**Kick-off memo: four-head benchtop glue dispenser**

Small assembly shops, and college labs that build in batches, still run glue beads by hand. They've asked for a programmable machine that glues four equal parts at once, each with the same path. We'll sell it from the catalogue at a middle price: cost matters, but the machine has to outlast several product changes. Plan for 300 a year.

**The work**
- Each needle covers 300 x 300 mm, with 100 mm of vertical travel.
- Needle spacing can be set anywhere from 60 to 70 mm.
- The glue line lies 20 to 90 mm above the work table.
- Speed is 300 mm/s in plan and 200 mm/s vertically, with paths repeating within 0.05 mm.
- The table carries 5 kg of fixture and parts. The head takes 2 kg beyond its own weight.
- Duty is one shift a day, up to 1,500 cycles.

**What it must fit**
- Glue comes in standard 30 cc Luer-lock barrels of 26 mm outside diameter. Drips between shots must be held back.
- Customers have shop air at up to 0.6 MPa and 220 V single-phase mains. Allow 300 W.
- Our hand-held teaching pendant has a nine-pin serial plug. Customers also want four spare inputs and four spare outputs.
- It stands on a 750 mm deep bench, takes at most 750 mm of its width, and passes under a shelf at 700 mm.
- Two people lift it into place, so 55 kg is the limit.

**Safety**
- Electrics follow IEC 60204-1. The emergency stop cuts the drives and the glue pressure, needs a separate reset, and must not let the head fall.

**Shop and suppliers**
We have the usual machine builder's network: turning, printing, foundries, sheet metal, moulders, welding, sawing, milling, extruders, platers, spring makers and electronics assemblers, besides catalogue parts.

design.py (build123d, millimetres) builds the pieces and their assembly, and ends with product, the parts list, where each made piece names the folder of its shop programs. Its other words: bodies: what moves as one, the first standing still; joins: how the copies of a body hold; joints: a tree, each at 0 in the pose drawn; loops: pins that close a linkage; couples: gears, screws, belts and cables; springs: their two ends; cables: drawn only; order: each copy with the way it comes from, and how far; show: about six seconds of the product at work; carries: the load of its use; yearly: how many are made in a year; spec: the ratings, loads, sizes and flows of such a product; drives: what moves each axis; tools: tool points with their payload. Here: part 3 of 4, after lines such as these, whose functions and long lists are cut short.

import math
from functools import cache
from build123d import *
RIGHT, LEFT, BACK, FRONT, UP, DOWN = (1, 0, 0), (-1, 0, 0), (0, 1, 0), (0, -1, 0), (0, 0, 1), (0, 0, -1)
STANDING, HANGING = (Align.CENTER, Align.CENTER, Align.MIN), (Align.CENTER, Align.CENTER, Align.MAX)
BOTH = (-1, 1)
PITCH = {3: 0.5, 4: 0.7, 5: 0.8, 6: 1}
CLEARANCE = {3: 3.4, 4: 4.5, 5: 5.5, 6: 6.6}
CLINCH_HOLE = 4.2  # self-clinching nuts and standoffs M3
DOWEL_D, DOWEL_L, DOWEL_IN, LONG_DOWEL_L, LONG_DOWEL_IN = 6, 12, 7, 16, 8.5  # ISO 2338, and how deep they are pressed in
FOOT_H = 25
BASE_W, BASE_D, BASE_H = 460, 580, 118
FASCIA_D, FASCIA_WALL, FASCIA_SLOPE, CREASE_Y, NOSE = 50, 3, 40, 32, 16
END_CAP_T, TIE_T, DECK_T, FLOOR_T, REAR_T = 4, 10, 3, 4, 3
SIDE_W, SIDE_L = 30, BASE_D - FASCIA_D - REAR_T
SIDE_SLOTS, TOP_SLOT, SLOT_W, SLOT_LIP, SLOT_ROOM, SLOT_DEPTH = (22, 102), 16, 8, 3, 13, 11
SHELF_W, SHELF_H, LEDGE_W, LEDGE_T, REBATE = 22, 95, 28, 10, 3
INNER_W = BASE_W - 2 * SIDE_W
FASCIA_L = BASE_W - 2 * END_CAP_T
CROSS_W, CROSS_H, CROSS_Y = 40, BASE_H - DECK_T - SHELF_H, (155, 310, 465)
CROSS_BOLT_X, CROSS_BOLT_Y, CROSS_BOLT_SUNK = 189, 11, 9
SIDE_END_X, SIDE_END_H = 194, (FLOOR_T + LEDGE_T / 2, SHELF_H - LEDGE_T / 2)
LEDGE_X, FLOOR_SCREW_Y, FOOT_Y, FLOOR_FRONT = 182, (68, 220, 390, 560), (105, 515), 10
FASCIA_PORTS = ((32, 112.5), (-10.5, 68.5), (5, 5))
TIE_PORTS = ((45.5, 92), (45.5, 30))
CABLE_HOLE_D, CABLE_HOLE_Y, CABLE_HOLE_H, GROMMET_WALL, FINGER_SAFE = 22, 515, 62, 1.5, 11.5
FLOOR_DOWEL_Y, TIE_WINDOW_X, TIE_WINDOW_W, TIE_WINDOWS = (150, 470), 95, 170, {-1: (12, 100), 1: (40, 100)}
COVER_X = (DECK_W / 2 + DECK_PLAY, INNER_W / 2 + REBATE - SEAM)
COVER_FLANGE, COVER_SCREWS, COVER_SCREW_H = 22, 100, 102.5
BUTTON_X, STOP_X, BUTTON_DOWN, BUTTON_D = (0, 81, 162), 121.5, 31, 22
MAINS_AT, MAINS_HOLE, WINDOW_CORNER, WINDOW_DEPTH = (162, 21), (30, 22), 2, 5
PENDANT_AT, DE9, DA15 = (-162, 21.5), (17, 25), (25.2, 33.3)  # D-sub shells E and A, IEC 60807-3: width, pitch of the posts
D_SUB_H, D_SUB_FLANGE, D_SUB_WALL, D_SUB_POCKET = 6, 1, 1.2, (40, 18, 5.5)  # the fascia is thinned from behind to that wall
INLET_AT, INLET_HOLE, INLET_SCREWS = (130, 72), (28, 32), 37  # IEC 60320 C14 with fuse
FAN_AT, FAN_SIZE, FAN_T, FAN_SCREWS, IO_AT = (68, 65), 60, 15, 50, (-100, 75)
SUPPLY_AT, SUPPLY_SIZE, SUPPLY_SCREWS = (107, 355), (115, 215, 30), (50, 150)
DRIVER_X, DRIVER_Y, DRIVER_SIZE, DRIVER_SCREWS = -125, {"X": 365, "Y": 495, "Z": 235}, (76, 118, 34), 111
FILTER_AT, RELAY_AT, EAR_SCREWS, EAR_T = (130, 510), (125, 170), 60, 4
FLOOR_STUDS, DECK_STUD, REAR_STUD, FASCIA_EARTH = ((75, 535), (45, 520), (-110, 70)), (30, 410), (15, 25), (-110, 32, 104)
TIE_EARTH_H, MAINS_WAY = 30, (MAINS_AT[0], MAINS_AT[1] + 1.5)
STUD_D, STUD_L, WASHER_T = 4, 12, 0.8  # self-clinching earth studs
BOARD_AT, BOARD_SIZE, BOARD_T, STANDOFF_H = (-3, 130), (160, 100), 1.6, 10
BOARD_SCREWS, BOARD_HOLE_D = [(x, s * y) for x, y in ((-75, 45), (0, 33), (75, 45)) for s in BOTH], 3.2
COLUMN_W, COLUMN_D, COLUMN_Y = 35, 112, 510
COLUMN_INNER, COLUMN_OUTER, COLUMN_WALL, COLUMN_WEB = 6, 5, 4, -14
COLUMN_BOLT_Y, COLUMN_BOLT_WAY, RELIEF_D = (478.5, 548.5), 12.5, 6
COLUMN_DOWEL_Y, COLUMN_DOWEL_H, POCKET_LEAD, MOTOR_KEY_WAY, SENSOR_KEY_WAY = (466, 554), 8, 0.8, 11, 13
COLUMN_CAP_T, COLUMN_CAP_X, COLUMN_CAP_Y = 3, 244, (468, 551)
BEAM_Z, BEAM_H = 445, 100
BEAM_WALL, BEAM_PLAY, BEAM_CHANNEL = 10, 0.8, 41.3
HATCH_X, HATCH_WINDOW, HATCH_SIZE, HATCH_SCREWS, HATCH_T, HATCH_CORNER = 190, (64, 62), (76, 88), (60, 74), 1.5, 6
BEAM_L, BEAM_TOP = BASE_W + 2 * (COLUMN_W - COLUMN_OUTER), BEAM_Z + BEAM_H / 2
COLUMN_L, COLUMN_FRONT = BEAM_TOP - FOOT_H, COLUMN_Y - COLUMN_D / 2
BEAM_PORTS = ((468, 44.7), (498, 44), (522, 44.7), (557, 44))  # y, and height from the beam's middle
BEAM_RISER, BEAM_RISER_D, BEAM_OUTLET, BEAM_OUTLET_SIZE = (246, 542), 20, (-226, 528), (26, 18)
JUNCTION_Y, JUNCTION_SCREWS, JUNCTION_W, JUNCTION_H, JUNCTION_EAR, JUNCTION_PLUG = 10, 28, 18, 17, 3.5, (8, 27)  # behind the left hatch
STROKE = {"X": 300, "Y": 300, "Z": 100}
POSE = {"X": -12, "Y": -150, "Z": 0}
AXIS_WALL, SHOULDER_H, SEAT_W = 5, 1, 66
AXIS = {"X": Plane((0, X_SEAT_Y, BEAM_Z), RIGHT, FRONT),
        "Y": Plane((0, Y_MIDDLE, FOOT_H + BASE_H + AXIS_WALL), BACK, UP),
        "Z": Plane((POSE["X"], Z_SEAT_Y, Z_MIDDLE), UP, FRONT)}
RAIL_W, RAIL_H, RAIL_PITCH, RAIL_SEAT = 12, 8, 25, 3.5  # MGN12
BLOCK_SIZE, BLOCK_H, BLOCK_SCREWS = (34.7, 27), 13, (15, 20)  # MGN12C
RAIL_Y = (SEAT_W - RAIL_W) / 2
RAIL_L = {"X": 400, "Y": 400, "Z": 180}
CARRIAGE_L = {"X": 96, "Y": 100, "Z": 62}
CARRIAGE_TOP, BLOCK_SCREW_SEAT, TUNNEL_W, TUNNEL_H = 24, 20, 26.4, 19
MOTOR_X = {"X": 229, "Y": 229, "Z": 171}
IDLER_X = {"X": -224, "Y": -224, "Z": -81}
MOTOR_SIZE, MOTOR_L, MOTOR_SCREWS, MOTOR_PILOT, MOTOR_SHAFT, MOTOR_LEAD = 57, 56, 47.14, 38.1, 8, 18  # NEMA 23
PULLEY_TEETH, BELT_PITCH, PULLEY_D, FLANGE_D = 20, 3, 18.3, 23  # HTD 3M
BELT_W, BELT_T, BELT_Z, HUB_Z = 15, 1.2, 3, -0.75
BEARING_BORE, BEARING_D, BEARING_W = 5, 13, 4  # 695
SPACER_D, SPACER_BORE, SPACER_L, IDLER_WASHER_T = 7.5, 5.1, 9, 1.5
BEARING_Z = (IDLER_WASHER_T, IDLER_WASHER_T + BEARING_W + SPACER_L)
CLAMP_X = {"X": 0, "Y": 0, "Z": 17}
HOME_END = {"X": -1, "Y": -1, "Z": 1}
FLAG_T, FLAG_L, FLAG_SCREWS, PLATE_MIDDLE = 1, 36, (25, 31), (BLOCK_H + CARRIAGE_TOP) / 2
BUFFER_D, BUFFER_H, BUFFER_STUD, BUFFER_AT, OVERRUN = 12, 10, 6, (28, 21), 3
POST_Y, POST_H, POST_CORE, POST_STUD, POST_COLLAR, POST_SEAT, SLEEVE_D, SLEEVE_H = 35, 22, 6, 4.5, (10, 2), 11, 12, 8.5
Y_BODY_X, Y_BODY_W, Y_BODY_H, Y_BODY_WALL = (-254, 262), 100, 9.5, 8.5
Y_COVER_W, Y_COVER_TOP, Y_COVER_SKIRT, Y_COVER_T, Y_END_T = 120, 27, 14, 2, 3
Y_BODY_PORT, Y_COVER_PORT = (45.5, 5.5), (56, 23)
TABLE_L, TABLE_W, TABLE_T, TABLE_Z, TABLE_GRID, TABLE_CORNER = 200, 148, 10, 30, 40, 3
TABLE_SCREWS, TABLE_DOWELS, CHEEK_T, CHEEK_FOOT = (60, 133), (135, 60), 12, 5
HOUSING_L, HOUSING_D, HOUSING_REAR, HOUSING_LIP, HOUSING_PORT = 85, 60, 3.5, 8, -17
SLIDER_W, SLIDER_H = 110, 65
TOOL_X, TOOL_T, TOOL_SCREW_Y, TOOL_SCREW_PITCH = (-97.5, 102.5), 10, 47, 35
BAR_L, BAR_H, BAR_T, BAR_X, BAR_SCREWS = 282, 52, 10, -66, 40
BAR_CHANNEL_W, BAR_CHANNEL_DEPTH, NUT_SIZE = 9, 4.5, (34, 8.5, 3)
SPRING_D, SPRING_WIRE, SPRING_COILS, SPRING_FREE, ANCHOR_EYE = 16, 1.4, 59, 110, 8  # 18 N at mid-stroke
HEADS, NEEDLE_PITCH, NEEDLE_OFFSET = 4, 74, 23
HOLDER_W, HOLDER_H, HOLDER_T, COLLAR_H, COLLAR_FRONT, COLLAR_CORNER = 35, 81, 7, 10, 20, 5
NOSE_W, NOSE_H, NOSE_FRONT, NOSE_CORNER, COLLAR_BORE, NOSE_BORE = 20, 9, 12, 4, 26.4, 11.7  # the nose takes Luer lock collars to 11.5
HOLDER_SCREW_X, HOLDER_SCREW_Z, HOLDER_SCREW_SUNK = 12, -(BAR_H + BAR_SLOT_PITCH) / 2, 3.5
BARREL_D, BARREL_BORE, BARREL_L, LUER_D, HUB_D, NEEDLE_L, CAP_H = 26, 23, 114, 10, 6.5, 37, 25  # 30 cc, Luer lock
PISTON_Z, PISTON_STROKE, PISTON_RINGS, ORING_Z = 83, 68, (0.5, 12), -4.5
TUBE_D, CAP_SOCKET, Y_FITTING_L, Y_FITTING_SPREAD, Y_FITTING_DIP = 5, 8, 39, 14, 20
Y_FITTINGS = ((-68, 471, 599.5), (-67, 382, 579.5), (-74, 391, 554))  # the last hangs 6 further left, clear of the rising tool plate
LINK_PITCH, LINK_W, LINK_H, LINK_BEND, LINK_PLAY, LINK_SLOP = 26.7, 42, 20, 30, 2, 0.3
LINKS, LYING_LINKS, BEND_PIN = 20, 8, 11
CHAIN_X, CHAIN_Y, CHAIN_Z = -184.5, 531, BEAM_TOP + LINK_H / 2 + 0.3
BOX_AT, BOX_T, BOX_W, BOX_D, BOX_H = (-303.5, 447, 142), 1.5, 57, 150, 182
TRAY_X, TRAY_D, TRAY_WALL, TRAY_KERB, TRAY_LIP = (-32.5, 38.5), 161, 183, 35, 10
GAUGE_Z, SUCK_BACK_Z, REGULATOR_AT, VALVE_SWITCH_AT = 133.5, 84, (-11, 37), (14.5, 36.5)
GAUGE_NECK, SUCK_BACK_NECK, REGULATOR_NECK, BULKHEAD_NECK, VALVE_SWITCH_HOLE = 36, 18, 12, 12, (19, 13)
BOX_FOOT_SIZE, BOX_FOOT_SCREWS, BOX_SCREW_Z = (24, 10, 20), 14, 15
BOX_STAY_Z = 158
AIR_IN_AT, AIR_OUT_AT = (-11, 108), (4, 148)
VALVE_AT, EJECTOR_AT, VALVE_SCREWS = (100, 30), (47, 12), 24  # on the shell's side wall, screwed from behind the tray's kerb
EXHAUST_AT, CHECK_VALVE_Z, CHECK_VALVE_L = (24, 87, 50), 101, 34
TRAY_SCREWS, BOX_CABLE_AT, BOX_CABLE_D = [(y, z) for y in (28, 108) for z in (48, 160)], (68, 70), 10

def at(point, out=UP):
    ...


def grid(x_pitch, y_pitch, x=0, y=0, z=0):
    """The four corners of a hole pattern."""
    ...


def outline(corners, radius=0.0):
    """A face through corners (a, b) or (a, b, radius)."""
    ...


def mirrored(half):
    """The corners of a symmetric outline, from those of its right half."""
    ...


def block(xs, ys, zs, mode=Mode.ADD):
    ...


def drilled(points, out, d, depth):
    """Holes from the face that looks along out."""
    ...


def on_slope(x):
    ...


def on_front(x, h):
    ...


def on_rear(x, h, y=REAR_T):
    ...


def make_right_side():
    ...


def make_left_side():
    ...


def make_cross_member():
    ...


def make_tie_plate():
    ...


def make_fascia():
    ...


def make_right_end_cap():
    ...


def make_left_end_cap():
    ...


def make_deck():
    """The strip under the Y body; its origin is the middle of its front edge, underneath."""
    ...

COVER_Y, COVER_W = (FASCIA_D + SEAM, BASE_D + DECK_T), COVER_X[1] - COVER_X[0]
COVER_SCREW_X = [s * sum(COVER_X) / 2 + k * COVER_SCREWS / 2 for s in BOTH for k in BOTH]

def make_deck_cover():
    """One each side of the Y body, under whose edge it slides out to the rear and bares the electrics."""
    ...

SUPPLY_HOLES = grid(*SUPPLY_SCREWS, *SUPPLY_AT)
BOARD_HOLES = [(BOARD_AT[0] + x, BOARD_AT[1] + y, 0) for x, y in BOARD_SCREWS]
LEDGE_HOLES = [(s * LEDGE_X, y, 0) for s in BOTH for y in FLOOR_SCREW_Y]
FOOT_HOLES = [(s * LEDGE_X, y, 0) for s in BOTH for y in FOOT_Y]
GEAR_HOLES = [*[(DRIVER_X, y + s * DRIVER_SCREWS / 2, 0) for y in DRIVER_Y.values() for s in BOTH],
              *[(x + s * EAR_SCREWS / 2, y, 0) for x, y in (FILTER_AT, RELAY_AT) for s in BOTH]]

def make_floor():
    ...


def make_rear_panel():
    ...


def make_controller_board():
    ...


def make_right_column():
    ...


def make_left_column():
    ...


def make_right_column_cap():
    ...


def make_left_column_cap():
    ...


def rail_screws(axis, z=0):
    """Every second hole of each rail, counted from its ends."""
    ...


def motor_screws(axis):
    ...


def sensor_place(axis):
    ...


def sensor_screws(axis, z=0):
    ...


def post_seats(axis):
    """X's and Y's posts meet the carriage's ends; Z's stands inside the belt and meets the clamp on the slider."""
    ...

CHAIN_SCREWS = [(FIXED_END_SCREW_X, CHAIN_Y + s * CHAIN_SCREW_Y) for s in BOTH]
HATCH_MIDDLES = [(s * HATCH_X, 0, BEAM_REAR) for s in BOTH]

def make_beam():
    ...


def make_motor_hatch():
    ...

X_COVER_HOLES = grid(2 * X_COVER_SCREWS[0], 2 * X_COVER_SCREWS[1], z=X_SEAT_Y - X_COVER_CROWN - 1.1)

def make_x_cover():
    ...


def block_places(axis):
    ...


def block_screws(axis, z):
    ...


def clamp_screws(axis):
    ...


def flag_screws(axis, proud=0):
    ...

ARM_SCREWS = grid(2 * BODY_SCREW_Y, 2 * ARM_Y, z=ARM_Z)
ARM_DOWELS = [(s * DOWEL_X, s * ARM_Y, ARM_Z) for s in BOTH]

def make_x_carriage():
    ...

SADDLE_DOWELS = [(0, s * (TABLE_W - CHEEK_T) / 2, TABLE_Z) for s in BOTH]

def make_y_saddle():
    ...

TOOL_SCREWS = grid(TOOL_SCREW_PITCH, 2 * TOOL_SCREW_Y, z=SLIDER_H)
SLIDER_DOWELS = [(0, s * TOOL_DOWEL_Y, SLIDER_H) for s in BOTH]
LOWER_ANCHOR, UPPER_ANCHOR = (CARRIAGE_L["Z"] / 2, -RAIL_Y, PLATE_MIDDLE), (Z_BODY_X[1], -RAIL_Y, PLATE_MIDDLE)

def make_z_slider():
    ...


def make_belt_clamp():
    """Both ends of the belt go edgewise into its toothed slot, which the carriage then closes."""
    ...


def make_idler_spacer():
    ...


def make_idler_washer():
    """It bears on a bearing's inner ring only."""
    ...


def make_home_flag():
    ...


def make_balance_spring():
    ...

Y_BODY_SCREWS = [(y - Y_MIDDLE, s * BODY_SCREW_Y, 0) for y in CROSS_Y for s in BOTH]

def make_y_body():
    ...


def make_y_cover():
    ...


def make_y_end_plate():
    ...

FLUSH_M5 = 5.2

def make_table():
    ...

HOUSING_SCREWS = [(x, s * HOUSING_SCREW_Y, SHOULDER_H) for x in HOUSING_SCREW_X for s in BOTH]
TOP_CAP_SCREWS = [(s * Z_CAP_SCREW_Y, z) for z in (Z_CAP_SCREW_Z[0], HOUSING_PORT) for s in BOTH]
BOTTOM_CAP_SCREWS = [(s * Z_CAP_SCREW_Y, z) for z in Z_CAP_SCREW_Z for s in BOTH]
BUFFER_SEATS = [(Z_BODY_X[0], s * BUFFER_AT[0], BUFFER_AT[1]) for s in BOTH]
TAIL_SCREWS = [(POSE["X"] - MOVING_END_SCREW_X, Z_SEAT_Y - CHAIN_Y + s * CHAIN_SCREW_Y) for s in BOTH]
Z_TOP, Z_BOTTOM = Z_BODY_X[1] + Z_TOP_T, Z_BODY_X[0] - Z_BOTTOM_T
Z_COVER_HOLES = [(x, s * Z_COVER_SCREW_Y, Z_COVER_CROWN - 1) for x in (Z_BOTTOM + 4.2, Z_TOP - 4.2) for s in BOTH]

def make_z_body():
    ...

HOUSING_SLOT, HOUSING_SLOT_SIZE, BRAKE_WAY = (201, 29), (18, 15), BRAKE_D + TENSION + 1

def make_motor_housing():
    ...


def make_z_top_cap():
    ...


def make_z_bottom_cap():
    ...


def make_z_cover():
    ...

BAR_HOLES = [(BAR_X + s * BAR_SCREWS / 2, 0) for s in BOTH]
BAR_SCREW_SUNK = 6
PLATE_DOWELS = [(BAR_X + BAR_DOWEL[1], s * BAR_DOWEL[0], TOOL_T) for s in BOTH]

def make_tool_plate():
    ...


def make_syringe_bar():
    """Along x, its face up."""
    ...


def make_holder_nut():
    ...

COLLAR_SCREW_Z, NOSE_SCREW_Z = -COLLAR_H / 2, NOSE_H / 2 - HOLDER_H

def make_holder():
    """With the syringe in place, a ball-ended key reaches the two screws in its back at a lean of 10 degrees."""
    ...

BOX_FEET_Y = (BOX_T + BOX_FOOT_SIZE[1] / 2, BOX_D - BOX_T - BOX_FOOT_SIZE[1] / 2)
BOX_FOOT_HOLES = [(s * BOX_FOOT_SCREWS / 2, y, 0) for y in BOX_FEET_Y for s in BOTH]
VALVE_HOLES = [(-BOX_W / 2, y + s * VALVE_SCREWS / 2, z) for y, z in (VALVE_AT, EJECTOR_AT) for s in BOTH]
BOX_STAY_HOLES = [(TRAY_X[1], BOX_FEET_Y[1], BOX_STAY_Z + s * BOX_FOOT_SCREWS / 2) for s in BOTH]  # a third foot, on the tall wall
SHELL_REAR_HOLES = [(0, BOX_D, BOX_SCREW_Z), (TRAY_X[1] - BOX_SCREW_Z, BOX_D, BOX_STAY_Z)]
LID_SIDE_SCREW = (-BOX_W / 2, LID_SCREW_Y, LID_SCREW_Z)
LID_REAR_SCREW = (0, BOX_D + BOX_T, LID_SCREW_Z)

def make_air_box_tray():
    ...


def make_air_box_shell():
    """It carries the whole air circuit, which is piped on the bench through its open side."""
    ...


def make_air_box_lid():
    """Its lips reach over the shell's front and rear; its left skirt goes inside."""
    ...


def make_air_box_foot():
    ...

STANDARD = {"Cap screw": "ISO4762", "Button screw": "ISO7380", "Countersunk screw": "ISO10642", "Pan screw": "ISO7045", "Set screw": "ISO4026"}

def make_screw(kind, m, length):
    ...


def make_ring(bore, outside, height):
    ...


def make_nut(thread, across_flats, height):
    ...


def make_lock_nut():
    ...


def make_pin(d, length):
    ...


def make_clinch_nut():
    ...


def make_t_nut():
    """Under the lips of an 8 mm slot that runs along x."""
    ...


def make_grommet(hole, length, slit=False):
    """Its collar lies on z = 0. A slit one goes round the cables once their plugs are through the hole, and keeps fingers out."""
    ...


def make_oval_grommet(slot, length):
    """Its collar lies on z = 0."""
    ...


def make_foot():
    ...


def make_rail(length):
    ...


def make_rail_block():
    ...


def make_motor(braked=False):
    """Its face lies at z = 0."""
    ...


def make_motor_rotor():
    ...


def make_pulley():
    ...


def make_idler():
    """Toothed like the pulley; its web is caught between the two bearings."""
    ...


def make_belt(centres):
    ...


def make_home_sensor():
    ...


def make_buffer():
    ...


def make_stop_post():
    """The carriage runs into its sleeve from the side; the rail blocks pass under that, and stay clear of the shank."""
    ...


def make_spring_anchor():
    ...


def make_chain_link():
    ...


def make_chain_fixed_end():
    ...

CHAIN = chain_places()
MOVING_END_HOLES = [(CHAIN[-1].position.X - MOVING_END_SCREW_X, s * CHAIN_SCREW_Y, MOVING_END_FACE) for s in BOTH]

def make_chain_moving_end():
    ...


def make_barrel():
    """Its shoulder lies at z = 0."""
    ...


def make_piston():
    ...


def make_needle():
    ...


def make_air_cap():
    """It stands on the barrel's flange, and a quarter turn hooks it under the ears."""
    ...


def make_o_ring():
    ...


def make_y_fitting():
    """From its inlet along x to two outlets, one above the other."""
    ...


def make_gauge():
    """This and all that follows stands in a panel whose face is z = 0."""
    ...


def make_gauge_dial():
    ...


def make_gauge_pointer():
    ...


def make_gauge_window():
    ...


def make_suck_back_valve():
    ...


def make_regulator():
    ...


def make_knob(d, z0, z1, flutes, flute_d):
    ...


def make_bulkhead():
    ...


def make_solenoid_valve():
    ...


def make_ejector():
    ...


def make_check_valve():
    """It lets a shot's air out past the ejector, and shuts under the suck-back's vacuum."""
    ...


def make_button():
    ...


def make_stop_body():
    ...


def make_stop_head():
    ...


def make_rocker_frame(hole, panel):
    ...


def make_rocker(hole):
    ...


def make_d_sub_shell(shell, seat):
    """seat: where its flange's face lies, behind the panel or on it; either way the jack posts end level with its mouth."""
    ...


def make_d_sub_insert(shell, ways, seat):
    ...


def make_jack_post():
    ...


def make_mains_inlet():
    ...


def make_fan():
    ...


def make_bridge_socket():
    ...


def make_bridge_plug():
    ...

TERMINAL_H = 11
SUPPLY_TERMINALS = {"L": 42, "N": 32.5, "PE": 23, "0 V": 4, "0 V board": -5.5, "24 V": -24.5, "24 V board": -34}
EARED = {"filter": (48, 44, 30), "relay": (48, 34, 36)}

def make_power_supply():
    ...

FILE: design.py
@cache
def make_supply_terminals():
    front = -SUPPLY_SIZE[1] / 2
    with BuildPart() as strip:
        block((-41, 49), (front, front + 18), (3, 19))
        drilled([(x, front, TERMINAL_H) for x in SUPPLY_TERMINALS.values()], FRONT, 3, 1)
        drilled([(x, front + 7, 19) for x in SUPPLY_TERMINALS.values()], UP, 6.5, 3)
    return strip.part


@cache
def make_stepper_driver():
    w, length, h = DRIVER_SIZE
    with BuildPart() as driver:
        Box(w, length, EAR_T, align=STANDING)
        block((-w / 2, w / 2 - 8), (9 - length / 2, length / 2 - 9), (EAR_T, h))
        for ys in ((-46, -18), (0, 46)):  # plug-in terminals
            block((0, w / 2), ys, (5, 17))
        drilled([(0, s * DRIVER_SCREWS / 2, 0) for s in BOTH], DOWN, CLEARANCE[4], EAR_T)
    return driver.part


@cache
def make_eared_case(kind):
    with BuildPart() as case:
        extrude(outline(mirrored([(EAR_SCREWS / 2 + 5, -7), (EAR_SCREWS / 2 + 5, 7)]), 4), EAR_T)
        Box(*EARED[kind], align=STANDING)
        drilled([(s * EAR_SCREWS / 2, 0, 0) for s in BOTH], DOWN, CLEARANCE[4], EAR_T)
    return case.part


# ---------------------------------------------------------------- where things stand

BASE, BOX, REAR = Pos(0, 0, FOOT_H), Pos(*BOX_AT), Pos(0, BASE_D - REAR_T, FOOT_H)
FLOOR = BASE * Pos(0, 0, FLOOR_T)
FIXED = {axis: plane.location for axis, plane in AXIS.items()}
MOVING = {axis: FIXED[axis] * Pos(POSE[axis], 0, 0) for axis in AXIS}
CARRIER, RIDER = {"X": "frame", "Y": "frame", "Z": "carriage"}, {"X": "carriage", "Y": "table", "Z": "head"}
COLUMNS = {s: Pos(s * BASE_W / 2, COLUMN_Y, FOOT_H) for s in BOTH}
TOOL = MOVING["Z"] * Pos(0, 0, SLIDER_H)
BAR = TOOL * Pos(BAR_X, 0, TOOL_T) * Rot(0, 0, -90)
HOLDERS = [Pos(BAR.position + Vector(NEEDLE_PITCH * (k - (HEADS - 1) / 2), -BAR_T - NEEDLE_OFFSET, BAR_H / 2)) for k in range(HEADS)]
NUT_SEAT = Plane((0, NEEDLE_OFFSET + BAR_T - BAR_CHANNEL_DEPTH, HOLDER_SCREW_Z), RIGHT, BACK).location
BARRELS = [place * Pos(0, 0, NOSE_H - HOLDER_H) for place in HOLDERS]
CAPS = [place * Pos(0, 0, BARREL_L) for place in BARRELS]
MOTORS = {axis: FIXED[axis] * Pos(MOTOR_X[axis], 0, 0) for axis in AXIS}
IDLERS = {axis: FIXED[axis] * Pos(IDLER_X[axis], 0, 0) for axis in AXIS}
BEARINGS = [place * Pos(0, 0, z) for place in IDLERS.values() for z in BEARING_Z]
POSTS = [FIXED[axis] * Pos(*p) for axis in AXIS for p in post_seats(axis)]
HATCHES = [FIXED["X"] * Plane(middle, RIGHT, DOWN).location for middle in HATCH_MIDDLES]
JUNCTION = FIXED["X"] * Plane((-HATCH_X, JUNCTION_Y, -AXIS_WALL), RIGHT, DOWN).location
ANCHORS = [MOVING["Z"] * at(LOWER_ANCHOR, RIGHT), FIXED["Z"] * at(UPPER_ANCHOR, LEFT)]
BUTTONS, STOP = [BASE * on_slope(x).location for x in BUTTON_X], BASE * on_slope(STOP_X).location
MAINS, PENDANT = BASE * on_front(*MAINS_AT).location, BASE * on_front(*PENDANT_AT).location
INLET, IO, FAN = REAR * on_rear(*INLET_AT).location, REAR * on_rear(*IO_AT).location, REAR * on_rear(*FAN_AT, 0).location
SUPPLY, FILTER, RELAY = (FLOOR * Pos(*p) for p in (SUPPLY_AT, FILTER_AT, RELAY_AT))
EARTHS = [*[FLOOR * Pos(*p) for p in FLOOR_STUDS], BASE * Plane((*DECK_STUD, BASE_H - DECK_T), RIGHT, DOWN).location, REAR * on_front(*REAR_STUD).location]
EARTH_SHEETS, FASCIA_BOND = [FLOOR_T] * len(FLOOR_STUDS) + [DECK_T, REAR_T], BASE * Plane(FASCIA_EARTH, RIGHT, DOWN).location
TIE_BOND = BASE * Plane((0, FASCIA_D, TIE_EARTH_H), RIGHT, BACK).location
COVER_BONDS = [BASE * at((x, COVER_Y[1], COVER_SCREW_H), BACK) for x in COVER_SCREW_X]
BOX_FEET = [*[BOX * Pos(0, y, BOX_T) for y in BOX_FEET_Y], BOX * Plane((TRAY_X[1] - BOX_T, BOX_FEET_Y[1], BOX_STAY_Z), UP, LEFT).location]
DRIVERS = {axis: FLOOR * Pos(DRIVER_X, y) for axis, y in DRIVER_Y.items()}
BOARD = BASE * Pos(*BOARD_AT, STANDOFF_H)
GAUGE, SUCK_BACK, REGULATOR = (BOX * on_front(*p).location for p in ((0, GAUGE_Z), (0, SUCK_BACK_Z), REGULATOR_AT))
VALVE_SWITCH = BOX * on_front(*VALVE_SWITCH_AT).location * Rot(0, 0, 90)
AIR_IN, AIR_OUT = (BOX * on_rear(*p, BOX_D).location for p in (AIR_IN_AT, AIR_OUT_AT))
VALVE, EJECTOR = (BOX * Plane((BOX_T - BOX_W / 2, *p), across, RIGHT).location for p, across in ((VALVE_AT, DOWN), (EJECTOR_AT, UP)))
FITTINGS = [*[Pos(*p) * Rot(0, 0, -90) * Rot(0, Y_FITTING_DIP, 0) for p in Y_FITTINGS], BOX * Pos(AIR_IN_AT[0], 126, AIR_IN_AT[1]) * Rot(0, 0, -90),
            BOX * Plane(EXHAUST_AT, UP, BACK).location]
CHECK_VALVE = BOX * Pos(EXHAUST_AT[0], EXHAUST_AT[1] + Y_FITTING_SPREAD / 2, CHECK_VALVE_Z)
COLUMN_BOLTS = {s: [(s * BASE_W / 2, y, FOOT_H + h) for y in COLUMN_BOLT_Y for h in SIDE_SLOTS] for s in BOTH}


def spot(place, *point):
    return tuple((place * Pos(*point)).position)


def way(place, direction=UP):
    return tuple((place * Pos(*direction)).position - place.position)


def lifted(points, by):
    return [Vector(p) + Vector(by) for p in points]


# Each set of dowels: what it locates -> (the copy that it is pressed into, body, the places of the holes' mouths)
DOWELS = {"Z body": ("X carriage-1", "carriage", [MOVING["X"] * at(p) for p in ARM_DOWELS]),
          "table": ("Y saddle-1", "table", [MOVING["Y"] * at(p) for p in SADDLE_DOWELS]),
          "tool plate": ("Z slider-1", "head", [MOVING["Z"] * at(p) for p in SLIDER_DOWELS]),
          "bar": ("Tool plate-1", "head", [TOOL * at(p) for p in PLATE_DOWELS])}
for s, side in zip(BOTH, ("left", "right")):
    host = f"{side.title()} side-1"
    DOWELS[f"{side} shelf"] = (host, "frame", [BASE * at((s * CROSS_BOLT_X, y, SHELF_H)) for y in CROSS_Y])
    DOWELS[f"{side} floor"] = (host, "frame", [BASE * at((s * LEDGE_X, y, FLOOR_T), DOWN) for y in FLOOR_DOWEL_Y])
    DOWELS[f"{side} column"] = (host, "frame", [BASE * at((s * BASE_W / 2, y, COLUMN_DOWEL_H), (s, 0, 0)) for y in COLUMN_DOWEL_Y])

# Each set of screws: what it fastens -> (piece, size, body, the places of its heads)
# Those in the axes and on the head, the stop posts and the spring anchors go in with medium thread-locker.
SCREWS = {}


def fasten(job, kind, m, length, frame, points, out, body="frame"):
    SCREWS[job] = (f"{kind} M{m}x{length}", (kind, m, length), body, [frame * at(p, out) for p in points])


fasten("cross members", "Cap screw", 6, 20, BASE,
       [p for y in CROSS_Y for p in grid(2 * CROSS_BOLT_X, 2 * CROSS_BOLT_Y, 0, y, SHELF_H + CROSS_H - CROSS_BOLT_SUNK)], UP)
fasten("tie plate", "Cap screw", 5, 20, BASE, [(s * SIDE_END_X, FASCIA_D - TIE_T, h) for s in BOTH for h in SIDE_END_H], FRONT)
fasten("rear panel", "Button screw", 5, 12, REAR, [(s * SIDE_END_X, REAR_T, h) for s in BOTH for h in SIDE_END_H], BACK)
fasten("floor", "Button screw", 4, 10, BASE, LEDGE_HOLES, DOWN)
fasten("supply", "Pan screw", 4, 8, BASE, SUPPLY_HOLES, DOWN)
fasten("gear", "Pan screw", 4, 8, FLOOR, lifted(GEAR_HOLES, (0, 0, EAR_T)), UP)
fasten("fascia earth", "Pan screw", 4, 8, FASCIA_BOND, [(0, 0, WASHER_T)], UP)
fasten("tie earth", "Pan screw", 4, 8, TIE_BOND, [(0, 0, WASHER_T)], UP)
fasten("deck covers", "Pan screw", 4, 8, Pos(0, WASHER_T, 0), [place.position for place in COVER_BONDS], BACK)
fasten("board", "Pan screw", 3, 6, BOARD, [(x, y, BOARD_T) for x, y in BOARD_SCREWS], UP)
fasten("inlet", "Pan screw", 3, 6, INLET, [(s * INLET_SCREWS / 2, 0, 3) for s in BOTH], UP)
fasten("fan", "Button screw", 4, 25, FAN, grid(FAN_SCREWS, FAN_SCREWS, z=REAR_T), UP)
for s, side in zip(BOTH, ("left", "right")):
    out = (s, 0, 0)
    fasten(f"{side} end cap", "Countersunk screw", 3, 12, BASE, [(s * BASE_W / 2, *p) for p in FASCIA_PORTS + TIE_PORTS], out)
    fasten(f"{side} column", "Cap screw", 6, 16, Pos(s * COLUMN_INNER, 0, 0), COLUMN_BOLTS[s], out)
    fasten(f"{side} beam end", "Countersunk screw", 4, 12, Pos(s * (BASE_W / 2 + COLUMN_W), 0, BEAM_Z), [(0, y, k * v) for y, v in BEAM_PORTS for k in BOTH], out)
fasten("column caps", "Countersunk screw", 3, 8, Pos(0, 0, BEAM_TOP + COLUMN_CAP_T), [(s * COLUMN_CAP_X, y, 0) for s in BOTH for y in COLUMN_CAP_Y], UP)
fasten("hatches", "Button screw", 3, 6, FIXED["X"], [p for x, y, z in HATCH_MIDDLES for p in grid(*HATCH_SCREWS, x, y, z - HATCH_T)], DOWN)
fasten("bridge socket", "Pan screw", 3, 8, JUNCTION, [(s * JUNCTION_SCREWS / 2, 0, JUNCTION_EAR) for s in BOTH], UP)
fasten("X cover", "Countersunk screw", 3, 20, FIXED["X"], X_COVER_HOLES, UP)
for axis in AXIS:
    fasten(f"{axis} rails", "Cap screw", 3, 8, FIXED[axis], rail_screws(axis, RAIL_SEAT), UP, CARRIER[axis])
    fasten(f"{axis} motor", "Button screw", 4, 12, FIXED[axis], motor_screws(axis)[:2], UP, CARRIER[axis])
    fasten(f"{axis} tension", "Button screw", 4, 12, FIXED[axis], motor_screws(axis)[2:], UP, CARRIER[axis])
    fasten(f"{axis} idler", "Button screw", 5, 25, IDLERS[axis], [(0, 0, BEARING_Z[1] + BEARING_W + IDLER_WASHER_T)], UP, CARRIER[axis])
    fasten(f"{axis} sensor", "Pan screw", 3, 8, FIXED[axis], sensor_screws(axis, 3), UP, CARRIER[axis])
    fasten(f"{axis} pulley flat", "Set screw", 3, 4, MOTORS[axis], [(MOTOR_SHAFT / 2 + 3.5, 0, HUB_Z)], RIGHT, f"{axis} rotor")
    fasten(f"{axis} pulley", "Set screw", 3, 4, MOTORS[axis], [(0, MOTOR_SHAFT / 2 + 4, HUB_Z)], BACK, f"{axis} rotor")
    fasten(f"{axis} blocks", "Cap screw", 3, 10, MOVING[axis], block_screws(axis, BLOCK_SCREW_SEAT), UP, RIDER[axis])
    fasten(f"{axis} clamp", "Countersunk screw", 3, 10, MOVING[axis], clamp_screws(axis), UP, RIDER[axis])
    fasten(f"{axis} flag", "Pan screw", 3, 6, MOVING[axis], flag_screws(axis, FLAG_T), (HOME_END[axis], 0, 0), RIDER[axis])
fasten("Y body", "Countersunk screw", 5, 20, FIXED["Y"], Y_BODY_SCREWS, UP)
for x, s, end in zip(Y_BODY_X, BOTH, ("front", "rear")):
    fasten(f"Y body {end}", "Pan screw", 4, 12, FIXED["Y"], [(x + s * Y_END_T, k * Y_BODY_PORT[0], Y_BODY_PORT[1]) for k in BOTH], (s, 0, 0))
    fasten(f"Y cover {end}", "Pan screw", 3, 10, FIXED["Y"], [(x + s * Y_END_T, k * Y_COVER_PORT[0], Y_COVER_PORT[1]) for k in BOTH], (s, 0, 0))
fasten("table", "Cap screw", 5, 12, MOVING["Y"], grid(*TABLE_SCREWS, z=TABLE_Z + TABLE_T - FLUSH_M5), UP, "table")
fasten("Z body", "Countersunk screw", 5, 16, MOVING["X"], lifted(ARM_SCREWS, (0, 0, AXIS_WALL)), UP, "carriage")
fasten("housing", "Cap screw", 4, 12, FIXED["Z"], HOUSING_SCREWS, UP, "carriage")
fasten("Z top cap", "Countersunk screw", 3, 16, FIXED["Z"], [(Z_TOP, *p) for p in TOP_CAP_SCREWS], RIGHT, "carriage")
fasten("Z bottom cap", "Pan screw", 3, 12, FIXED["Z"], [(Z_BOTTOM, *p) for p in BOTTOM_CAP_SCREWS], LEFT, "carriage")
fasten("Z cover", "Countersunk screw", 3, 12, FIXED["Z"], Z_COVER_HOLES, UP, "carriage")
fasten("chain fixed end", "Countersunk screw", 3, 8, Pos(0, 0, CHAIN_Z - LINK_H / 2 + 2.5), [(x, y, 0) for x, y in CHAIN_SCREWS], UP)
fasten("chain moving end", "Countersunk screw", 3, 6, FIXED["Z"], [(Z_TOP, *p) for p in TAIL_SCREWS], RIGHT, "carriage")
fasten("tool plate", "Cap screw", 5, 12, MOVING["Z"], lifted(TOOL_SCREWS, (0, 0, TOOL_T - FLUSH_M5)), UP, "head")
fasten("bar", "Cap screw", 4, 12, TOOL, [(x, y, TOOL_T + BAR_T - BAR_SCREW_SUNK) for x, y in BAR_HOLES], UP, "head")
fasten("holders", "Cap screw", 3, 12, Pos(0, NEEDLE_OFFSET - HOLDER_T + HOLDER_SCREW_SUNK, HOLDER_SCREW_Z),
       [spot(place, s * HOLDER_SCREW_X, 0, 0) for place in HOLDERS for s in BOTH], FRONT, "head")
fasten("barrels", "Cap screw", 4, 10, Pos(0, -10, 0),
       [spot(place, 0, -d / 2, z) for place in HOLDERS for d, z in ((BARREL_D, COLLAR_SCREW_Z), (LUER_D, NOSE_SCREW_Z))], FRONT, "head")
fasten("tray", "Pan screw", 4, 8, BOX, [(TRAY_X[1] - BOX_T, *p) for p in TRAY_SCREWS], LEFT)
fasten("box feet", "Pan screw", 4, 8, BOX, BOX_FOOT_HOLES, DOWN)
fasten("box stay", "Pan screw", 4, 8, BOX, BOX_STAY_HOLES, RIGHT)
fasten("valves", "Button screw", 3, 6, BOX, VALVE_HOLES, LEFT)
fasten("shell front", "Pan screw", 4, 8, BOX, [(0, 0, BOX_SCREW_Z)], FRONT)
fasten("shell rear", "Pan screw", 4, 8, BOX, SHELL_REAR_HOLES, BACK)
fasten("lid side", "Button screw", 3, 6, BOX, [LID_SIDE_SCREW], LEFT)
fasten("lid rear", "Button screw", 3, 6, BOX, [LID_REAR_SCREW], BACK)


def screws(piece):
    return [place * make_screw(*size) for name, size, _, places in SCREWS.values() if name == piece for place in places]


if __name__ == "__main__":
    assembly = Compound(children=[
        BASE * Pos(-BASE_W / 2, FASCIA_D, 0) * make_left_side(),  # Left side-1
        BASE * Pos(BASE_W / 2, FASCIA_D, 0) * make_right_side(),  # Right side-1
        *[BASE * Pos(0, y, SHELF_H) * make_cross_member() for y in CROSS_Y],  # Cross member
        BASE * Pos(0, FASCIA_D, 0) * make_tie_plate(),  # Tie plate-1
        BASE * make_fascia(),  # Fascia-1
        BASE * Pos(-FASCIA_L / 2, 0, 0) * make_left_end_cap(),  # Left end cap-1
        BASE * Pos(FASCIA_L / 2, 0, 0) * make_right_end_cap(),  # Right end cap-1
        BASE * Pos(0, FASCIA_D, BASE_H - DECK_T) * make_deck(),  # Deck-1
        *[BASE * Pos(s * sum(COVER_X) / 2, 0, 0) * make_deck_cover() for s in BOTH],  # Deck cover
        BASE * make_floor(),  # Floor-1
        REAR * make_rear_panel(),  # Rear panel-1
        *[BASE * Pos(*p) * make_foot() for p in FOOT_HOLES],  # Foot
        *[Plane(p, BACK, (s, 0, 0)).location * make_t_nut() for s in BOTH for p in COLUMN_BOLTS[s]],  # T-nut
        *[BASE * at((s * INNER_W / 2, CABLE_HOLE_Y, CABLE_HOLE_H), (-s, 0, 0)) * make_grommet(CABLE_HOLE_D, SIDE_W + COLUMN_INNER, slit=True) for s in BOTH],  # Column grommet
        *[at((s * BEAM_RISER[0], BEAM_RISER[1], BEAM_Z - BEAM_H / 2 + BEAM_WALL)) * make_grommet(BEAM_RISER_D, BEAM_WALL) for s in BOTH],  # Beam grommet
        BOX * at((TRAY_X[1] - BOX_T, *BOX_CABLE_AT), LEFT) * make_grommet(BOX_CABLE_D, BOX_T + COLUMN_OUTER),  # Air box grommet-1
        Plane((*BEAM_OUTLET, BEAM_TOP - BEAM_WALL), RIGHT, DOWN).location * make_oval_grommet(BEAM_OUTLET_SIZE, BEAM_WALL),  # Outlet grommet-1
        BASE * on_rear(*MAINS_WAY, FASCIA_D).location * make_oval_grommet(BEAM_OUTLET_SIZE, TIE_T),  # Outlet grommet-2
        FIXED["Z"] * Plane((*HOUSING_SLOT, -AXIS_WALL - HOUSING_D), BACK, DOWN).location * make_oval_grommet(HOUSING_SLOT_SIZE, HOUSING_REAR),  # Housing grommet-1
        COLUMNS[-1] * make_left_column(),  # Left column-1
        COLUMNS[1] * make_right_column(),  # Right column-1
        COLUMNS[-1] * Pos(0, 0, COLUMN_L) * make_left_column_cap(),  # Left column cap-1
        COLUMNS[1] * Pos(0, 0, COLUMN_L) * make_right_column_cap(),  # Right column cap-1
        FIXED["X"] * make_beam(),  # Beam-1
        *[place * make_motor_hatch() for place in HATCHES],  # Motor hatch
        JUNCTION * make_bridge_socket(),  # Bridge socket-1
        JUNCTION * make_bridge_plug(),  # Bridge plug-1
        FIXED["X"] * make_x_cover(),  # X cover-1
        MOVING["X"] * make_x_carriage(),  # X carriage-1
        *[place * Pos(0, 0, -DOWEL_IN) * make_pin(DOWEL_D, DOWEL_L) for _, _, places in DOWELS.values() for place in places],  # Dowel
        *[BASE * Pos(0, y, SHELF_H + CROSS_H - LONG_DOWEL_IN) * make_pin(DOWEL_D, LONG_DOWEL_L) for y in CROSS_Y[::2]],  # Long dowel
        FIXED["Y"] * make_y_body(),  # Y body-1
        FIXED["Y"] * make_y_cover(),  # Y cover-1
        *[FIXED["Y"] * Pos(x, 0, 0) * make_y_end_plate() for x in (Y_BODY_X[0] - Y_END_T, Y_BODY_X[1])],  # Y end plate
        MOVING["Y"] * make_y_saddle(),  # Y saddle-1
        MOVING["Y"] * Pos(0, 0, TABLE_Z) * make_table(),  # Table-1
        FIXED["Z"] * make_z_body(),  # Z body-1
        FIXED["Z"] * make_motor_housing(),  # Motor housing-1
        FIXED["Z"] * make_z_top_cap(),  # Z top cap-1
        FIXED["Z"] * make_z_bottom_cap(),  # Z bottom cap-1
        FIXED["Z"] * make_z_cover(),  # Z cover-1
        MOVING["Z"] * make_z_slider(),  # Z slider-1
        *[place * make_spring_anchor() for place in ANCHORS],  # Spring anchor
        ANCHORS[0] * Pos(0, 0, ANCHOR_EYE) * make_balance_spring(),  # Balance spring-1
        *[FIXED[axis] * Pos(0, s * RAIL_Y, 0) * make_rail(RAIL_L[axis]) for axis in "XY" for s in BOTH],  # Long rail
        *[FIXED["Z"] * Pos(0, s * RAIL_Y, 0) * make_rail(RAIL_L["Z"]) for s in BOTH],  # Short rail
        *[MOVING[axis] * Pos(*p) * make_rail_block() for axis in AXIS for p in block_places(axis)],  # Rail block
        *[MOTORS[axis] * Pos(0, 0, -AXIS_WALL) * make_motor() for axis in "XY"],  # Motor
        *[MOTORS[axis] * Pos(0, 0, -AXIS_WALL) * make_motor_rotor() for axis in "XY"],  # Motor rotor
        MOTORS["Z"] * Pos(0, 0, -AXIS_WALL) * make_motor(braked=True),  # Brake motor-1
        MOTORS["Z"] * Pos(0, 0, -AXIS_WALL) * make_motor_rotor(),  # Brake motor rotor-1
        *[place * make_pulley() for place in MOTORS.values()],  # Pulley
        *[place * make_idler() for place in IDLERS.values()],  # Idler
        *[place * Pos(0, 0, BEARING_Z[0] + BEARING_W) * make_idler_spacer() for place in IDLERS.values()],  # Idler spacer
        *[place * Pos(0, 0, z) * make_idler_washer() for place in IDLERS.values() for z in (0, BEARING_Z[1] + BEARING_W)],  # Idler washer
        *[place * make_ring(BEARING_BORE, 7.6, BEARING_W) for place in BEARINGS],  # Bearing inner ring
        *[place * make_ring(8.1, BEARING_D, BEARING_W) for place in BEARINGS],  # Bearing outer ring
        *[IDLERS[axis] * make_belt(MOTOR_X[axis] - IDLER_X[axis]) for axis in "XY"],  # Long belt
        IDLERS["Z"] * make_belt(MOTOR_X["Z"] - IDLER_X["Z"]),  # Short belt-1
        *[MOVING[axis] * Pos(CLAMP_X[axis], 0, 0) * make_belt_clamp() for axis in AXIS],  # Belt clamp
        *[FIXED[axis] * sensor_place(axis) * make_home_sensor() for axis in AXIS],  # Home sensor
        *[MOVING[axis] * Rot(0, 0, 90 - 90 * HOME_END[axis]) * Pos(CARRIAGE_L[axis] / 2, 0, 0) * make_home_flag() for axis in AXIS],  # Home flag
        *[place * make_stop_post() for place in POSTS],  # Stop post
        *[place * Pos(0, 0, POST_H - SLEEVE_H) * make_ring(POST_CORE, SLEEVE_D, SLEEVE_H) for place in POSTS],  # Stop sleeve
        *[FIXED["Z"] * at(p, RIGHT) * make_buffer() for p in BUFFER_SEATS],  # Buffer
        CHAIN[0] * make_chain_fixed_end(),  # Chain fixed end-1

        *[place * make_chain_link() for place in CHAIN[:-1]],  # Chain link
        CHAIN[-1] * make_chain_moving_end(),  # Chain moving end-1
        TOOL * make_tool_plate(),  # Tool plate-1
        BAR * make_syringe_bar(),  # Syringe bar-1
        *[place * make_holder() for place in HOLDERS],  # Holder
        *[place * NUT_SEAT * make_holder_nut() for place in HOLDERS],  # Holder nut
        *[place * make_barrel() for place in BARRELS],  # Barrel
        *[place * Pos(0, 0, PISTON_Z) * make_piston() for place in BARRELS],  # Piston
        *[place * Pos(0, 0, PISTON_Z + z) * make_ring(BARREL_BORE - 2.4, BARREL_BORE, 4) for place in BARRELS for z in PISTON_RINGS],  # Piston seal
        *[place * make_needle() for place in BARRELS],  # Needle
        *[place * make_air_cap() for place in CAPS],  # Air cap
        *[place * Pos(0, 0, ORING_Z) * make_o_ring() for place in CAPS],  # O-ring
        *[place * make_y_fitting() for place in FITTINGS],  # Y fitting
        BOX * make_air_box_tray(),  # Air box tray-1
        BOX * make_air_box_shell(),  # Air box shell-1
        BOX * make_air_box_lid(),  # Air box lid-1
        *[place * make_air_box_foot() for place in BOX_FEET],  # Air box foot
        *[BOX * at(p, inward) * Pos(0, 0, 2 * BOX_T) * make_clinch_nut() for p, inward in ((LID_SIDE_SCREW, RIGHT), (LID_REAR_SCREW, FRONT))],  # Clinch nut
        GAUGE * make_gauge(),  # Gauge-1
        GAUGE * make_gauge_dial(),  # Gauge dial-1
        GAUGE * make_gauge_pointer(),  # Gauge pointer-1
        GAUGE * make_gauge_window(),  # Gauge window-1
        GAUGE * Pos(0, 0, -BOX_T - 4) * make_ring(GAUGE_NECK, 42, 4),  # Gauge nut-1
        SUCK_BACK * make_suck_back_valve(),  # Suck-back valve-1
        SUCK_BACK * make_ring(SUCK_BACK_NECK, 23, 9),  # Suck-back nut-1
        SUCK_BACK * make_knob(31, 14, 26, 10, 10),  # Suck-back knob-1
        REGULATOR * make_regulator(),  # Regulator-1
        REGULATOR * make_nut(REGULATOR_NECK, 16, 4),  # Regulator nut-1
        REGULATOR * make_knob(18.5, 7, 18, 16, 2),  # Regulator knob-1
        VALVE_SWITCH * make_rocker_frame(VALVE_SWITCH_HOLE, BOX_T),  # Valve switch-1
        VALVE_SWITCH * make_rocker(VALVE_SWITCH_HOLE),  # Valve switch rocker-1
        *[place * make_bulkhead() for place in (AIR_IN, AIR_OUT)],  # Bulkhead
        *[place * Pos(0, 0, -BOX_T - 4) * make_nut(BULKHEAD_NECK, 16, 4) for place in (AIR_IN, AIR_OUT)],  # Bulkhead nut
        VALVE * make_solenoid_valve(),  # Solenoid valve-1
        EJECTOR * make_ejector(),  # Ejector-1
        CHECK_VALVE * make_check_valve(),  # Check valve-1
        *[place * make_button() for place in BUTTONS],  # Button
        *[place * Pos(0, 0, 1) * make_ring(14.4, 18, 1.5) for place in BUTTONS],  # Button light
        STOP * make_stop_body(),  # Stop switch-1
        STOP * make_stop_head(),  # Stop mushroom-1
        *[place * Pos(0, 0, -FASCIA_WALL - 3) * make_nut(BUTTON_D, 25, 3) for place in (*BUTTONS, STOP)],  # Button nut
        MAINS * make_rocker_frame(MAINS_HOLE, FASCIA_WALL),  # Mains switch-1
        MAINS * make_rocker(MAINS_HOLE),  # Mains rocker-1
        PENDANT * make_d_sub_shell(DE9, -D_SUB_WALL),  # Pendant socket-1
        PENDANT * make_d_sub_insert(DE9, 9, -D_SUB_WALL),  # Pendant socket insert-1
        IO * make_d_sub_shell(DA15, D_SUB_FLANGE),  # Spare socket-1
        IO * make_d_sub_insert(DA15, 15, D_SUB_FLANGE),  # Spare socket insert-1
        *[place * Pos(s * shell[1] / 2, 0, z) * make_jack_post() for place, shell, z in ((PENDANT, DE9, 0), (IO, DA15, D_SUB_FLANGE + D_SUB_WALL)) for s in BOTH],  # Jack post
        INLET * make_mains_inlet(),  # Mains inlet-1
        FAN * make_fan(),  # Fan-1
        *[FAN * at(p, DOWN) * make_lock_nut() for p in grid(FAN_SCREWS, FAN_SCREWS, z=-FAN_T)],  # Fan nut
        SUPPLY * make_power_supply(),  # Power supply-1
        SUPPLY * make_supply_terminals(),  # Supply terminals-1
        *[place * make_stepper_driver() for place in DRIVERS.values()],  # Stepper driver
        FILTER * make_eared_case("filter"),  # Mains filter-1
        RELAY * make_eared_case("relay"),  # Stop relay-1
        BOARD * make_controller_board(),  # Controller board-1
        *[BASE * Pos(*p) * make_ring(3, CLINCH_HOLE, STANDOFF_H) for p in BOARD_HOLES],  # Standoff
        *[place * Pos(0, 0, -sheet) * make_pin(STUD_D, STUD_L) for place, sheet in zip(EARTHS, EARTH_SHEETS)],  # Earth stud
        *[place * make_ring(4.3, 8, WASHER_T) for place in (*EARTHS, FASCIA_BOND, TIE_BOND, *COVER_BONDS)],  # Earth washer
        *[place * Pos(0, 0, WASHER_T) * make_nut(STUD_D, 7, 3.2) for place in EARTHS],  # Earth nut
        *screws("Cap screw M3x8"),  # Cap screw M3x8
        *screws("Cap screw M3x10"),  # Cap screw M3x10
        *screws("Cap screw M3x12"),  # Cap screw M3x12
        *screws("Cap screw M4x10"),  # Cap screw M4x10
        *screws("Cap screw M4x12"),  # Cap screw M4x12
        *screws("Cap screw M5x12"),  # Cap screw M5x12
        *screws("Cap screw M5x20"),  # Cap screw M5x20
        *screws("Cap screw M6x16"),  # Cap screw M6x16
        *screws("Cap screw M6x20"),  # Cap screw M6x20
        *screws("Button screw M3x6"),  # Button screw M3x6
        *screws("Button screw M4x10"),  # Button screw M4x10
        *screws("Button screw M4x12"),  # Button screw M4x12
        *screws("Button screw M4x25"),  # Button screw M4x25
        *screws("Button screw M5x12"),  # Button screw M5x12
        *screws("Button screw M5x25"),  # Button screw M5x25
        *screws("Countersunk screw M3x6"),  # Countersunk screw M3x6
        *screws("Countersunk screw M3x8"),  # Countersunk screw M3x8
        *screws("Countersunk screw M3x10"),  # Countersunk screw M3x10
        *screws("Countersunk screw M3x12"),  # Countersunk screw M3x12
        *screws("Countersunk screw M3x16"),  # Countersunk screw M3x16
        *screws("Countersunk screw M3x20"),  # Countersunk screw M3x20
        *screws("Countersunk screw M4x12"),  # Countersunk screw M4x12
        *screws("Countersunk screw M5x16"),  # Countersunk screw M5x16
        *screws("Countersunk screw M5x20"),  # Countersunk screw M5x20
        *screws("Pan screw M3x6"),  # Pan screw M3x6
        *screws("Pan screw M3x8"),  # Pan screw M3x8
        *screws("Pan screw M3x10"),  # Pan screw M3x10
        *screws("Pan screw M3x12"),  # Pan screw M3x12
        *screws("Pan screw M4x8"),  # Pan screw M4x8
        *screws("Pan screw M4x12"),  # Pan screw M4x12
        *screws("Set screw M3x4"),  # Set screw M3x4
    ])


# ---------------------------------------------------------------- the product

NUMBER = {axis: k + 1 for k, axis in enumerate(AXIS)}
RANGE = {axis: [-STROKE[axis] / 2 - POSE[axis], STROKE[axis] / 2 - POSE[axis]] for axis in AXIS}
TURN_PER_MM = 360 / (PULLEY_TEETH * BELT_PITCH)
SYRINGES = range(1, HEADS + 1)
BENDING_PINS = range(LYING_LINKS, LINKS)
BELTS = {"X": "Long belt-1", "Y": "Long belt-2", "Z": "Short belt-1"}
RAILS = {"X": ["Long rail-1", "Long rail-2"], "Y": ["Long rail-3", "Long rail-4"], "Z": ["Short rail-1", "Short rail-2"]}
CARRIAGES = {"X": "X carriage-1", "Y": "Y saddle-1", "Z": "Z slider-1"}
MOTOR_COPIES = {"X": ["Motor-1", "Motor rotor-1"], "Y": ["Motor-2", "Motor rotor-2"], "Z": ["Brake motor-1", "Brake motor rotor-1"]}
BELT_L = {axis: 2 * (MOTOR_X[axis] - IDLER_X[axis]) + PULLEY_TEETH * BELT_PITCH for axis in AXIS}


def copies(piece, count, group=1):
    """The group-th lot of count copies."""
    return [f"{piece}-{count * (group - 1) + k + 1}" for k in range(count)]


def heads(*jobs):
    """The copies of the screws that do these jobs."""
    counted, found = {}, []
    for job, (piece, _, _, places) in SCREWS.items():
        first = counted.get(piece, 0)
        counted[piece] = first + len(places)
        found += [f"{piece}-{first + k + 1}" for k in range(len(places)) if job in jobs]
    return found


def dowels(job):
    """The copies of the dowels that do this job."""
    jobs = [name for name, (_, _, places) in DOWELS.items() for _ in places]
    return [f"Dowel-{k + 1}" for k, name in enumerate(jobs) if name == job]


def made(names, material, finish):
    return {name: {"folder": name.lower().replace(" ", "_"), "material": material, "finish": finish} for name in names}


def bought(what, material, finish, grams, threads=()):
    return {"bought": what, "material": material, "finish": finish, "grams": grams, "threads": list(threads)}


def thread(d, point, along, length, male=False, pitch=None):
    return {"male": male, "d": d, "pitch": pitch or PITCH[d], "from": list(point), "to": list(Vector(point) + Vector(along) * length)}


EXTRUDED = ("Left side", "Right side", "Fascia", "Left column", "Right column", "Beam", "X cover", "X carriage", "Y body", "Y cover", "Y saddle",
            "Z body", "Motor housing", "Z cover", "Z slider")
MACHINED = ("Cross member", "Tie plate", "Left end cap", "Right end cap", "Left column cap", "Right column cap", "Y end plate", "Table",
            "Z top cap", "Z bottom cap", "Tool plate", "Syringe bar", "Holder", "Belt clamp", "Air box foot")
SHEET = ("Air box tray", "Air box shell", "Air box lid", "Home flag", "Motor hatch")
SILVER, STEEL, BLACK, NYLON = "anodised aluminium", "steel C45", "black plastic", "PA6"
GUIDE, MOTOR, CHAIN_NAME = "miniature linear guide MGN12C", "stepper motor NEMA 23, 56 long, 1.2 N m, 3 A, flange tapped M4", "drag chain 15 x 30, R50"
BRAKE_MOTOR = f"{MOTOR}, with power-off brake 0.8 N m, 24 V 5 W"
STOP_POST, CONNECTOR = "stopper pin 12 x 22 with polyurethane sleeve, M6", "connector pair, nine ways, keyed and latched, 5 A"
SYRINGE, GAUGE_NAME = "syringe barrel 30 cc with piston", "pressure gauge 40, 0 to 1 MPa, panel mount"
THROTTLE, REGULATOR_NAME = "needle valve M18, panel mount", "air regulator 0.05 to 0.7 MPa, panel mount"
BUTTON, STOP_NAME = "push button 22 mm with ring light 24 V", "emergency stop switch 22 mm, 2 NC, 24 V 3 A"
SUPPLY_NAME = "enclosed power supply, 220 V to 24 V 14.6 A, 350 W"
MAINS_NAME, SMALL_ROCKER = "rocker switch, two-pole, 250 V 16 A", "rocker switch, two-pole, 24 V 6 A"

PIECES = {
    **made(EXTRUDED, "aluminium 6063-T6", SILVER),
    **made(MACHINED, "aluminium 6061-T6", SILVER),
    **made(SHEET, "aluminium 5052-H32", SILVER),
    **made(["Deck", "Deck cover", "Holder nut"], "stainless steel 304", "stainless steel"),
    **made(["Floor", "Rear panel"], "galvanised steel DX51D", "zinc steel"),
    **made(["Idler spacer", "Idler washer"], "free-cutting steel 11SMnPb30", "blackened steel"),
    **made(["Balance spring"], "spring steel", "zinc steel"),
    **made(["Controller board"], "FR4", "green plastic"),
    **{piece: {"bought": f"{STANDARD[kind]} M{m}x{length}", "finish": "stainless steel"} for piece, (kind, m, length), _, _ in SCREWS.values()},
    "Dowel": {"bought": f"ISO2338 {DOWEL_D}x{DOWEL_L}"},
    "Long dowel": {"bought": f"ISO2338 {DOWEL_D}x{LONG_DOWEL_L}"},
    "Bearing inner ring": {"bought": "BEARING 695"},
    "Bearing outer ring": {"bought": "BEARING 695"},
    "O-ring": {"bought": "ORING 20x1.5", "material": "rubber NBR"},
    "Clinch nut": {"bought": "CLINCH M3"},
    "Standoff": {"bought": "STANDOFF M3x10"},
    "Earth stud": {"bought": "STUD M4x12"},
    "Earth washer": bought("toothed lock washer DIN 6798 A 4.3", "spring steel", "zinc steel", 0.2),
    "Earth nut": {"bought": "ISO4032 M4"},
    "Fan nut": {"bought": "ISO10511 M4"},
    "Foot": bought("rubber foot 30 x 25 with M6 stud", "rubber", "black rubber", 22, [thread(6, (0, 0, 0), UP, 12, True)]),
    "Column grommet": bought("slit cable grommet for a 22 hole, 36 long", "rubber EPDM", "black rubber", 12),
    "Beam grommet": bought("cable grommet for a 20 hole, 10 long", "rubber EPDM", "black rubber", 1.4),
    "Air box grommet": bought("cable grommet for a 10 hole", "rubber EPDM", "black rubber", 0.5),
    "Outlet grommet": bought("oval cable grommet for a 26 x 18 slot", "rubber EPDM", "black rubber", 1.2),
    "Housing grommet": bought("oval cable grommet for an 18 x 15 slot", "rubber EPDM", "black rubber", 0.5),
    "T-nut": bought("T-slot nut M6, slot 8, with a sprung ball that keeps its place", STEEL, "zinc steel", 10, [thread(6, (0, 0, -1), DOWN, 8)]),
    "Long rail": bought(GUIDE, "bearing steel 100Cr6", "steel", 260),
    "Short rail": bought(GUIDE, "bearing steel 100Cr6", "steel", 117),
    "Rail block": bought(GUIDE, "bearing steel 100Cr6", "steel", 34, [thread(3, p, DOWN, 3.5) for p in grid(*BLOCK_SCREWS, z=BLOCK_H)]),
    "Motor": bought(MOTOR, STEEL, "black paint", 520, [thread(4, p, DOWN, 10) for p in grid(MOTOR_SCREWS, MOTOR_SCREWS)]),
    "Motor rotor": bought(MOTOR, STEEL, "steel", 180),
    "Brake motor": bought(BRAKE_MOTOR, STEEL, "black paint", 820, [thread(4, p, DOWN, 10) for p in grid(MOTOR_SCREWS, MOTOR_SCREWS)]),
    "Brake motor rotor": bought(BRAKE_MOTOR, STEEL, "steel", 200),
    "Idler": bought("toothed idler HTD 3M, 20 teeth, 15 wide, for two 695 bearings", "aluminium 6061-T6", "aluminium", 7),
    "Pulley": bought("timing pulley HTD 3M, 20 teeth, 15 wide, bore 8", "aluminium 6061-T6", "aluminium", 14,
                     [thread(3, (8 * x, 8 * y, HUB_Z), (-x, -y, 0), 4) for x, y, _ in (RIGHT, BACK)]),
    "Long belt": bought(f"timing belt HTD 3M, 15 wide, open-ended, {BELT_L['X']} long", "rubber CR", "black rubber", 35),
    "Short belt": bought(f"timing belt HTD 3M, 15 wide, open-ended, {BELT_L['Z']} long", "rubber CR", "black rubber", 21),
    "Home sensor": bought("slotted photo sensor with keyed socket, NPN, 24 V 15 mA", "PC", BLACK, 3),
    "Bridge socket": bought(CONNECTOR, NYLON, BLACK, 7),
    "Bridge plug": bought(CONNECTOR, NYLON, BLACK, 5),
    "Buffer": bought("polyurethane buffer 12 x 10, 90 Shore A, with M4 stud", "TPU", "black rubber", 2.5, [thread(4, (0, 0, 0), DOWN, BUFFER_STUD, True)]),
    "Stop post": bought(STOP_POST, "alloy steel 42CrMo4", "zinc steel", 6.5, [thread(6, (0, 0, 0), DOWN, POST_STUD, True)]),
    "Stop sleeve": bought(STOP_POST, "TPU", "black rubber", 0.9),
    "Spring anchor": bought("spring anchor M4", STEEL, "zinc steel", 2, [thread(4, (0, 0, 0), DOWN, 4, True)]),
    "Chain fixed end": bought(CHAIN_NAME, "PA6-GF30", BLACK, 10),
    "Chain link": bought(CHAIN_NAME, "PA6-GF30", BLACK, 11),
    "Chain moving end": bought(CHAIN_NAME, "PA6-GF30", BLACK, 14, [thread(3, p, UP, 3.5) for p in MOVING_END_HOLES]),  # in brass bushes
    "Barrel": bought(SYRINGE, "PP", "clear", 13, [thread(HUB_D, (0, 0, -NOSE_H), UP, 6, pitch=2.5)]),
    "Piston": bought(SYRINGE, "HDPE", "dark grey plastic", 4),
    "Piston seal": bought(SYRINGE, "LDPE", "white plastic", 0.3),
    "Needle": bought("dispensing needle 16 G, Luer lock", "stainless steel 304", "stainless steel", 3, [thread(HUB_D, (0, 0, -3), DOWN, 6, True, 2.5)]),
    "Air cap": bought("syringe adapter 30 cc with push-in fitting for 5 mm tube", "acetal (POM)", "#22a85a plastic", 14),
    "Y fitting": bought("push-in Y fitting for 5 mm tube", "PBT-GF30", BLACK, 8),
    "Gauge": bought(GAUGE_NAME, "stainless steel 304", "stainless steel", 55, [thread(GAUGE_NECK, (0, 0, 0), DOWN, 22, True, 1)]),
    "Gauge dial": bought(GAUGE_NAME, "aluminium 5052-H32", "white paint", 3),
    "Gauge pointer": bought(GAUGE_NAME, "aluminium 5052-H32", "black paint", 0.2),
    "Gauge window": bought(GAUGE_NAME, "PC", "clear", 1),
    "Gauge nut": bought("ring nut M36x1", "brass C360", "nickel", 12, [thread(GAUGE_NECK, (0, 0, 0), UP, 4, pitch=1)]),
    "Suck-back valve": bought(THROTTLE, "aluminium 6061-T6", "aluminium", 45, [thread(SUCK_BACK_NECK, (0, 0, -BOX_T), UP, 11.5, True, 1)]),
    "Suck-back knob": bought(THROTTLE, "ABS", BLACK, 9),
    "Suck-back nut": bought("ring nut M18x1", "acetal (POM)", BLACK, 2, [thread(SUCK_BACK_NECK, (0, 0, 0), UP, 9, pitch=1)]),
    "Regulator": bought(REGULATOR_NAME, "aluminium 6061-T6", "aluminium", 55, [thread(REGULATOR_NECK, (0, 0, -BOX_T), UP, 7.5, True, 1)]),
    "Regulator knob": bought(REGULATOR_NAME, "ABS", BLACK, 3),
